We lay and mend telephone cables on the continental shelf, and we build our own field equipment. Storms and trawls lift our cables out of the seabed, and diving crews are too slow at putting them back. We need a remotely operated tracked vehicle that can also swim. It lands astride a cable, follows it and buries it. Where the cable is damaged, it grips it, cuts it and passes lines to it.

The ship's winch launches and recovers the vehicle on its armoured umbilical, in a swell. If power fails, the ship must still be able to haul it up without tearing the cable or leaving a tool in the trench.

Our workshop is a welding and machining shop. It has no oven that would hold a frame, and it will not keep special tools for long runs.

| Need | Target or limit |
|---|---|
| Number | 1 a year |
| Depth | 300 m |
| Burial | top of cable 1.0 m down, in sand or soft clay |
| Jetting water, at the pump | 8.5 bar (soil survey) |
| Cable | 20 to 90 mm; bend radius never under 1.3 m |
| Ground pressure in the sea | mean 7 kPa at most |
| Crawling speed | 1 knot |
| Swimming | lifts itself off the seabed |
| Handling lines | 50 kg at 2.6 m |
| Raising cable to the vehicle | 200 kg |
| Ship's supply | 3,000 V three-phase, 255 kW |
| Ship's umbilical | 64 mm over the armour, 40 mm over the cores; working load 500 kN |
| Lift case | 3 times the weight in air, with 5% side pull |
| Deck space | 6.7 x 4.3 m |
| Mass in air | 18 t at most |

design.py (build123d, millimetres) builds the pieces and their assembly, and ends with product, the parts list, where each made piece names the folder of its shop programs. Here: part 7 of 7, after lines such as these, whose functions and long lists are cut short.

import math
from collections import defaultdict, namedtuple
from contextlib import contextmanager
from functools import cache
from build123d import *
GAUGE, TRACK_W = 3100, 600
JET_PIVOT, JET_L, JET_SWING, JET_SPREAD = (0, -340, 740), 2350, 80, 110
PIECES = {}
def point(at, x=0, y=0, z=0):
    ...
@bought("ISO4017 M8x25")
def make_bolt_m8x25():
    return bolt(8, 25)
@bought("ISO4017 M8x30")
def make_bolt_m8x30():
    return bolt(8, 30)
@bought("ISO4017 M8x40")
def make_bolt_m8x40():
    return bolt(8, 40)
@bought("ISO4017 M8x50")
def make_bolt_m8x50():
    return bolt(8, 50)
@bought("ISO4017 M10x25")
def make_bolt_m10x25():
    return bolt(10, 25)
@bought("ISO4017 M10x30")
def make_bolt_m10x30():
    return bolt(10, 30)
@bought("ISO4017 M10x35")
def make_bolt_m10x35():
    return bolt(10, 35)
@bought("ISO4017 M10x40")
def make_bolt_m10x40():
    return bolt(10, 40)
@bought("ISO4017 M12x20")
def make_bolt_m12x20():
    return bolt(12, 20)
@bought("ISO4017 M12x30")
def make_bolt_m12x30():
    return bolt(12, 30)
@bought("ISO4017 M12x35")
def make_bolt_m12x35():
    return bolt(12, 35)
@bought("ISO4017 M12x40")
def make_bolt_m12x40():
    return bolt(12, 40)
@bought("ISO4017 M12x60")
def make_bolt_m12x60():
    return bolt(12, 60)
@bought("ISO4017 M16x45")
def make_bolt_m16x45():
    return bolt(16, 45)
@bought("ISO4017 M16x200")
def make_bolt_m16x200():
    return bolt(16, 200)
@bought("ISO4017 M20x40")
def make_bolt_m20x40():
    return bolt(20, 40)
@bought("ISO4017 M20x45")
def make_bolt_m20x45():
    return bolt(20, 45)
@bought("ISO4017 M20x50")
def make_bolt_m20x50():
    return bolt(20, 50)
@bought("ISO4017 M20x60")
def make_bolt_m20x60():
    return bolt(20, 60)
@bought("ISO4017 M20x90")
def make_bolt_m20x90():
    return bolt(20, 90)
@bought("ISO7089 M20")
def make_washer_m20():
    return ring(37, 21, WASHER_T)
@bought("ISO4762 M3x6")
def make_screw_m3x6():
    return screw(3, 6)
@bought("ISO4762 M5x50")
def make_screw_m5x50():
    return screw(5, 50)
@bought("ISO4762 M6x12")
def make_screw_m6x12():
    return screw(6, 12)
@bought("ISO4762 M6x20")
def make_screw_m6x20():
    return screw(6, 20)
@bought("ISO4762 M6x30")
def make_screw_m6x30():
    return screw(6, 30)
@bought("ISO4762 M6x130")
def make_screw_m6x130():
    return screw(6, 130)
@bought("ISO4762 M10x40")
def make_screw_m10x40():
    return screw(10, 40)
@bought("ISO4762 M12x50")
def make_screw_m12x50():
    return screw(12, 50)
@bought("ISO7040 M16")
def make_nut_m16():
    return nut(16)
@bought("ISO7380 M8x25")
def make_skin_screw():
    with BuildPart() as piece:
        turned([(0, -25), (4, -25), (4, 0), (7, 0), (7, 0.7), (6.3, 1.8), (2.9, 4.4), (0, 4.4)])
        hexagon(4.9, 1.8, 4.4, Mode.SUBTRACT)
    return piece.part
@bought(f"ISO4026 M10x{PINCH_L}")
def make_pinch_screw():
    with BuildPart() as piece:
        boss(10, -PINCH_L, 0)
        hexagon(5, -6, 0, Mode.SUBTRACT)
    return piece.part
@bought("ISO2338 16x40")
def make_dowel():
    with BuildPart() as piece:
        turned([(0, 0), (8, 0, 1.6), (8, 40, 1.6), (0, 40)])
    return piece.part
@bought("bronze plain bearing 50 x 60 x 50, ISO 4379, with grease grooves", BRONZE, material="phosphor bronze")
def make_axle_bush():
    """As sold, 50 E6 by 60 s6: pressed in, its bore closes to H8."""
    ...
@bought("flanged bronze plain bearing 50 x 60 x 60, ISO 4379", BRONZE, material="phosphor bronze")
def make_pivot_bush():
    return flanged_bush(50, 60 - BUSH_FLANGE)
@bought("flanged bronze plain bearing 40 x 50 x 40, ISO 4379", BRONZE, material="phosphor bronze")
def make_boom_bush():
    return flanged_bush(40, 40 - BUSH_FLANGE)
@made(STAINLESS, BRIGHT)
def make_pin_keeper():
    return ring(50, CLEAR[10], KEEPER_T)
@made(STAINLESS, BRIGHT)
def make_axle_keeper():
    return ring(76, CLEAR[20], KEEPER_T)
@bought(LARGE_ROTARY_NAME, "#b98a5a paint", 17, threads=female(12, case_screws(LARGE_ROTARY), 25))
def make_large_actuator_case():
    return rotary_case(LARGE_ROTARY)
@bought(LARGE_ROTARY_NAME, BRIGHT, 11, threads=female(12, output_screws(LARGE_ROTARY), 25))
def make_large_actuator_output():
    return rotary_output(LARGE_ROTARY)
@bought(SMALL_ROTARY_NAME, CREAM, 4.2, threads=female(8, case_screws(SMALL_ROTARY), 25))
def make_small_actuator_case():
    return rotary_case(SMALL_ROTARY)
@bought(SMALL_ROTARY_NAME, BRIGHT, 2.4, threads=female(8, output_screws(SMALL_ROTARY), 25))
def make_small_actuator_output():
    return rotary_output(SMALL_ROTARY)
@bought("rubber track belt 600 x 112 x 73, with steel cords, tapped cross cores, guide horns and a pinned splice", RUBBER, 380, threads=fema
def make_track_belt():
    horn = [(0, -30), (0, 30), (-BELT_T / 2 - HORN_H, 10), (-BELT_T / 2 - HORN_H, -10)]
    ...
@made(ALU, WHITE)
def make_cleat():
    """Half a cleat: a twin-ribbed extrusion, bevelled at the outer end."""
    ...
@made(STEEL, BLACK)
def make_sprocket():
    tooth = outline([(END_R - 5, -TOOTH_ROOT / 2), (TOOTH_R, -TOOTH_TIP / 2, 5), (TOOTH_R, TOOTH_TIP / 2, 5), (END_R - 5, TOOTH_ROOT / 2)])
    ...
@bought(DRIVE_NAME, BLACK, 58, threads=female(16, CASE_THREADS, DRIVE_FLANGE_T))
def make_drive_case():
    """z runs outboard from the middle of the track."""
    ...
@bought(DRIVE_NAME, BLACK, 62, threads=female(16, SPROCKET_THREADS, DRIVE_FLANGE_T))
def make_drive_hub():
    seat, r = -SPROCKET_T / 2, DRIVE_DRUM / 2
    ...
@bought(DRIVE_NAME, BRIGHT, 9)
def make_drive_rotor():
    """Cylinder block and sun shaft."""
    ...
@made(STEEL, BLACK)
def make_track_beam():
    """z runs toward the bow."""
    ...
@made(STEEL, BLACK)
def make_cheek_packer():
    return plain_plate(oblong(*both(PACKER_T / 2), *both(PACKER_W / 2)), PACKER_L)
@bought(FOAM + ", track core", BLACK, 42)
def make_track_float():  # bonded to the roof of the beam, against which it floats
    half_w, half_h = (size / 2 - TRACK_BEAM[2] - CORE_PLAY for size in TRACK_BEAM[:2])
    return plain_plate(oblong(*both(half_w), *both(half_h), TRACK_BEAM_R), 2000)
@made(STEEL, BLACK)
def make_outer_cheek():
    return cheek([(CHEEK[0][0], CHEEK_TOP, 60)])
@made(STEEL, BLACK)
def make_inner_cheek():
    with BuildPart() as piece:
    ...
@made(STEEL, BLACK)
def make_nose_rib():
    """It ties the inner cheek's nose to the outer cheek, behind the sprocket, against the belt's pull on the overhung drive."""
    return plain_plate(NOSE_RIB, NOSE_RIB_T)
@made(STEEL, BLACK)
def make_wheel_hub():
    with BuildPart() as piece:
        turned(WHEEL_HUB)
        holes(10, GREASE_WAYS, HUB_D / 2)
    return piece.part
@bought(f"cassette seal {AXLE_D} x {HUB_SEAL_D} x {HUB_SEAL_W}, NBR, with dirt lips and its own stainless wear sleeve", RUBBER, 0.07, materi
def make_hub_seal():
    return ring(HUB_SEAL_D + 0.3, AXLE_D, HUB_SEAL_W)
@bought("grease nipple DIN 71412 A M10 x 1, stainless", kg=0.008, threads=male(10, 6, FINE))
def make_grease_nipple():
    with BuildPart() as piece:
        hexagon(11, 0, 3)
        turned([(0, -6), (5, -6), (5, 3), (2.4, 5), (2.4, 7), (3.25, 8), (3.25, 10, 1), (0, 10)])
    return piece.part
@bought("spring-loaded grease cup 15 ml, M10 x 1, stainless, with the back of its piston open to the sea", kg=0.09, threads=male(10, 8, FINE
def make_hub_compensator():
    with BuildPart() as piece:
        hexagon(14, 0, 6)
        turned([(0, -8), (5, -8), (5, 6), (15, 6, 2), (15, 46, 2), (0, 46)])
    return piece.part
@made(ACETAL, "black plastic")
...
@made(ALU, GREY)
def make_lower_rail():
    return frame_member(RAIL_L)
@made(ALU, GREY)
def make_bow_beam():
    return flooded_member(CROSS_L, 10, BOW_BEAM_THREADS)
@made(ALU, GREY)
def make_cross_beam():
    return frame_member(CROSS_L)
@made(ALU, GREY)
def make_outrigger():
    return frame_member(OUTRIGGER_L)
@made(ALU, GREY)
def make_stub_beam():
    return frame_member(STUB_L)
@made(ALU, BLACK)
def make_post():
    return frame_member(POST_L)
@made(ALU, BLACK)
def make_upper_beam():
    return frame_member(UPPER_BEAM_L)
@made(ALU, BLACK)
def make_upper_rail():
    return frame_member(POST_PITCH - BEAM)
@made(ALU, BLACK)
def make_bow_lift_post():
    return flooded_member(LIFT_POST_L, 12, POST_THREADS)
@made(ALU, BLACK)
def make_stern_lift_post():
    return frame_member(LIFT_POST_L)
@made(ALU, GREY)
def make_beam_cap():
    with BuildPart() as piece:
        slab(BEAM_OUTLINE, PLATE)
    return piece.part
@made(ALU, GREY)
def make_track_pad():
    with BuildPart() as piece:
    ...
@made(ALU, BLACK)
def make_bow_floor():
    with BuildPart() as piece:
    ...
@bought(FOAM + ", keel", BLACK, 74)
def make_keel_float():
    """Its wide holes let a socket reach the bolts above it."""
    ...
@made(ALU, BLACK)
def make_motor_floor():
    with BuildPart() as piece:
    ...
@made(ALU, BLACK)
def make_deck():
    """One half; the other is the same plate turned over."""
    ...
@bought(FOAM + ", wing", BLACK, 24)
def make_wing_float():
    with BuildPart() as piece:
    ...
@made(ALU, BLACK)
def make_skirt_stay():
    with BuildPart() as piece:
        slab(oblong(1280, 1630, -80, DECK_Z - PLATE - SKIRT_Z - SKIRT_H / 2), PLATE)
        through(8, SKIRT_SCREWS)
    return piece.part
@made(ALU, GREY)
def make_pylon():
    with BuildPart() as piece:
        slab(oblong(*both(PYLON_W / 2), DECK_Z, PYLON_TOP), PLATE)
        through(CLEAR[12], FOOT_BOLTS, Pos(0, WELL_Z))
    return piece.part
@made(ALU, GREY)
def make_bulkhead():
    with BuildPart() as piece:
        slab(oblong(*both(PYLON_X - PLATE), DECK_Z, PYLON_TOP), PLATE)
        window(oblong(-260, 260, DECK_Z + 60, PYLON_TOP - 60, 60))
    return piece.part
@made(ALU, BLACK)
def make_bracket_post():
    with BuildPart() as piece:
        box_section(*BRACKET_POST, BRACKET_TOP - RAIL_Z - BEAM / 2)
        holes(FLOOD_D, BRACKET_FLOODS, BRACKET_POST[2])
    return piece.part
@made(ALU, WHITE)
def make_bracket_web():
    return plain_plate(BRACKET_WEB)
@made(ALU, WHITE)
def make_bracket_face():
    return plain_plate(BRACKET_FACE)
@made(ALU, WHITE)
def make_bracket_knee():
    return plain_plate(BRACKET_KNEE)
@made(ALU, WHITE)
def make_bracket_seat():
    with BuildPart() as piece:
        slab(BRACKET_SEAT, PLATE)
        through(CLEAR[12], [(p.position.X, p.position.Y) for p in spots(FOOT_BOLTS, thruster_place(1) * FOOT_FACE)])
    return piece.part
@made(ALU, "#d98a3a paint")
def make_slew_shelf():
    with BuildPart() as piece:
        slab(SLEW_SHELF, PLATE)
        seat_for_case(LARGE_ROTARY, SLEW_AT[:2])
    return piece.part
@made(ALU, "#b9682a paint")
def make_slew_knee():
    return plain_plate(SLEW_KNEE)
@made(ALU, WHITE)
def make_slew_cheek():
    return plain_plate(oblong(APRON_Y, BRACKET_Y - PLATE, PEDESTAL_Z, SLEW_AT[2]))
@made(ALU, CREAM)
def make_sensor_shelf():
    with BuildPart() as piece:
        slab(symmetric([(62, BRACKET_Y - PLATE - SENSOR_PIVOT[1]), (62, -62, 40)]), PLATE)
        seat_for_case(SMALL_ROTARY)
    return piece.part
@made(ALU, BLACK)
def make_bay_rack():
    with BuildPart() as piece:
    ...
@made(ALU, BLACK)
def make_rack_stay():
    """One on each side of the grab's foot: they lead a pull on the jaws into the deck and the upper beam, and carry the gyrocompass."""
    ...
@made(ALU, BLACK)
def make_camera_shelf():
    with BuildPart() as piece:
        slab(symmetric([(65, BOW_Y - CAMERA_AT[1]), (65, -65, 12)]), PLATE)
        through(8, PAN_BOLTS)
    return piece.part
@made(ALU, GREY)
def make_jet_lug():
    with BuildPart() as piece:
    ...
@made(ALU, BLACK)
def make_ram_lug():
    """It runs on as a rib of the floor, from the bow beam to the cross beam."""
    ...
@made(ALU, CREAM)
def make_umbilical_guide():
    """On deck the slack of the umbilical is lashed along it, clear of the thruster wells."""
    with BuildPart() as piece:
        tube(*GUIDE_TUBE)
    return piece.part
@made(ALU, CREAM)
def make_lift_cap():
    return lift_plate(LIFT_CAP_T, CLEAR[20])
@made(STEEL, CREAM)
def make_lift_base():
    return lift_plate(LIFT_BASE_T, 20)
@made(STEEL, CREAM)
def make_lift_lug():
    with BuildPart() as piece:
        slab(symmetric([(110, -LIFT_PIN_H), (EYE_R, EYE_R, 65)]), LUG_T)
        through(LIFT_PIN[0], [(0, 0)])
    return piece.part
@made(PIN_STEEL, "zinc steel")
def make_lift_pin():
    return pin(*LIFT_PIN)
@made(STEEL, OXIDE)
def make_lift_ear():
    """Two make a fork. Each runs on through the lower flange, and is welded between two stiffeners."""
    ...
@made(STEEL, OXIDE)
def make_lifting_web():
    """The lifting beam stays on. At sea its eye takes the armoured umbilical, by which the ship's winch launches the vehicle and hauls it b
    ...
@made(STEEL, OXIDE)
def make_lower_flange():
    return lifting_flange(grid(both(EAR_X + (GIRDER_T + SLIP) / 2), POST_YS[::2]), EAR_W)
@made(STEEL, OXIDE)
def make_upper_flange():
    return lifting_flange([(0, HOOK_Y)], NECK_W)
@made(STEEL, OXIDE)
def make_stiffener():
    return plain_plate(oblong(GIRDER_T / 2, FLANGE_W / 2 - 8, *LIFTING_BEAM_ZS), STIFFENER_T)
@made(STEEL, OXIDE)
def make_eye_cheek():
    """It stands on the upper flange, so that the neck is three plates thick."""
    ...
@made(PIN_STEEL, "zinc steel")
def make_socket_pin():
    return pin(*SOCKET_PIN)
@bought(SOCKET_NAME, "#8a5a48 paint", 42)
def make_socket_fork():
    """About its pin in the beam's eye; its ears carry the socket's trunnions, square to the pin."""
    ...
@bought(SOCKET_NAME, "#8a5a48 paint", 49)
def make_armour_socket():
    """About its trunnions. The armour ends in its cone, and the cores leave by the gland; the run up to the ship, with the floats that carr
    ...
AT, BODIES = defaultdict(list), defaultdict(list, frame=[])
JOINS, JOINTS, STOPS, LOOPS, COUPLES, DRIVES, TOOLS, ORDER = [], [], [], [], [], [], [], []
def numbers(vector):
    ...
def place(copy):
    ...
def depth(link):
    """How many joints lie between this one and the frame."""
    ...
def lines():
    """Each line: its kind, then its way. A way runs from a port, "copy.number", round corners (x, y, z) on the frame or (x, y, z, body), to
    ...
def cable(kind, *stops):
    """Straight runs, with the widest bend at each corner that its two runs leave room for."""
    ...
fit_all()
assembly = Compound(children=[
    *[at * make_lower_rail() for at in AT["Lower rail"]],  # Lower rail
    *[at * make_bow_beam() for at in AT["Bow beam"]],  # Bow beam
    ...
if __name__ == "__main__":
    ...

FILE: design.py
    rotors = [j["name"] for j in JOINTS if j["name"].endswith(("thruster", "pump"))]
    product = {
        "name": "Tracked subsea cable burial and repair ROV",
        "yearly": 1,

        "pieces": PIECES,
        "bodies": BODIES,
        "joins": JOINS,
        "joints": sorted(JOINTS, key=depth),
        "stops": STOPS,
        "loops": LOOPS,
        "couples": COUPLES,
        "drives": DRIVES,
        "tools": TOOLS,
        "balances": True,  # it swims: it weighs 12.5 kN in the sea, and the lift thrusters give 14 kN in their wells
        "digs": [copy for body in ("jet tool", "left jet arm", "right jet arm", "depressor") for copy in BODIES[body]],
        # 3000 V three-phase comes down the umbilical as three circuits, which stay apart in the termination box: 28 A for each power motor, and 1 A for the two transformers.
        #   On the ship each circuit has its own contactor, breaker and insulation monitor, and each motor circuit an overload relay set to 28 A.
        #   Each motor's winding thermostat has a line to the multiplexer, and trips that motor's contactor. Telemetry, cameras and alarms run with both motors off.
        # 24 V DC from each transformer, through a 32 A fuse and a 50 A connector to the supply card of one pod: 15 A fuse and switch for a flood lamp and a work lamp,
        #   7.5 A for each of two valve cards, 5 A for the instruments. The transponder and the strobe run on their own batteries.
        # 5 V, 40 mA, made on each valve card: its controller, its RS-485 link to the multiplexer, and its potentiometers.
        # Earth: the umbilical's earth core goes on with each 3000 V cable, and to a stud of its own on the frame.
        # 210 bar, 235 l/min from each oil pump after slip and leakage, through its filter. Burying takes 170 for the water pump and 45 for the track at full speed,
        #   swimming 51 for each of four thrusters; the rest is for the tools. The sea cools the oil through the cases, manifolds and reservoir.
        #   One valve card drives the twelve 0.8 A coils of each pack, six at a time at the most, through a multicore.
        #   Each side pack: two lift thrusters, a stern thruster and a track; the left also the pilots of both water pumps and the tensioners, the right the depressor and the jet arms' spread.
        #   Left bow pack: bow thruster, sensor arm, cutter arm, cutter, grab, jet tool. Right bow pack: bow thruster, sensor arm, boom slew, shoulder and fold, grab lift.
        # 90 bar for the tensioners from the tension block, whose reliefs have a hose to the reservoir.
        # Potentiometers, track pick-ups, oil level, tracking probes, sonars, altimeter, bow camera, and the pan and tilt unit with its own driver meet in the junction box,
        #   which has a multicore to each pod and one to the multiplexer. This also reads the gyrocompass, the tunnel camera, four potentiometers and the tension pressures,
        #   holds the release unit's solenoid shut, and has the line to the termination box.
        # Stop: the button on the ship opens both motor contactors. The pumps stop, the valves centre, the load-holding valves shut, and the springs close the track brakes.
        # Dead vehicle: on command, or when the instrument circuit fails, the release unit opens the grab and the cutter, and raises the depressor and the jet tool.
        #   The winch then brings the vehicle up by the umbilical's armour.
        "cables": [cable(*line) for line in lines()],  # hoses are listed here too, and a multicore as one line
        "order": ORDER,
        "show": [
            {"move": {**dict.fromkeys(rotors, 1080), "left sensor arm": 90, "right sensor arm": -90, "camera tilt": 30}, "seconds": 1.2},
            {"move": {"boom slew": 75, "camera pan": -40, "grab": 45}, "seconds": 0.8},
            {"move": {"boom fold": -130, "boom shoulder": -60, "grab lift": 630}, "seconds": 1.2},
            {"move": {"grab": -25}, "seconds": 0.4},
            {"move": {"grab lift": 345, "cutter arm": -55}, "seconds": 0.7},
            {"move": {"cutter": CUTTER_STROKE, "left jet arm": 60, "right jet arm": 60}, "seconds": 0.5},
            {"move": {"left track": 240, "right track": 240, "jet tool": JET_SWING}, "seconds": 1.2, "steady": True},
            {"move": {"left track": 480, "right track": 480, "depressor": DEPRESSOR_SWING}, "seconds": 1.2, "steady": True},
            {"move": {"left track": 600, "right track": 540, "depressor castor": 8}, "seconds": 0.6, "steady": True},
        ],
        "spec": {
            "grams": 16_000_000,
            "size": [GAUGE + TRACK_W, None, None],
            "volts": 3000,
            "watts": 255_000,
            "flows": [{"of": "water", "bar": 8.5, "bore": 10, "in": numbers(point(place(f"Jet inlet-{k}"), z=INLET[2] - 10)), "out": numbers(point(place(f"Nozzle-{k * len(NOZZLE_YS) // 2}"), z=8))}
                      for k in (1, 2)],
        },
    }
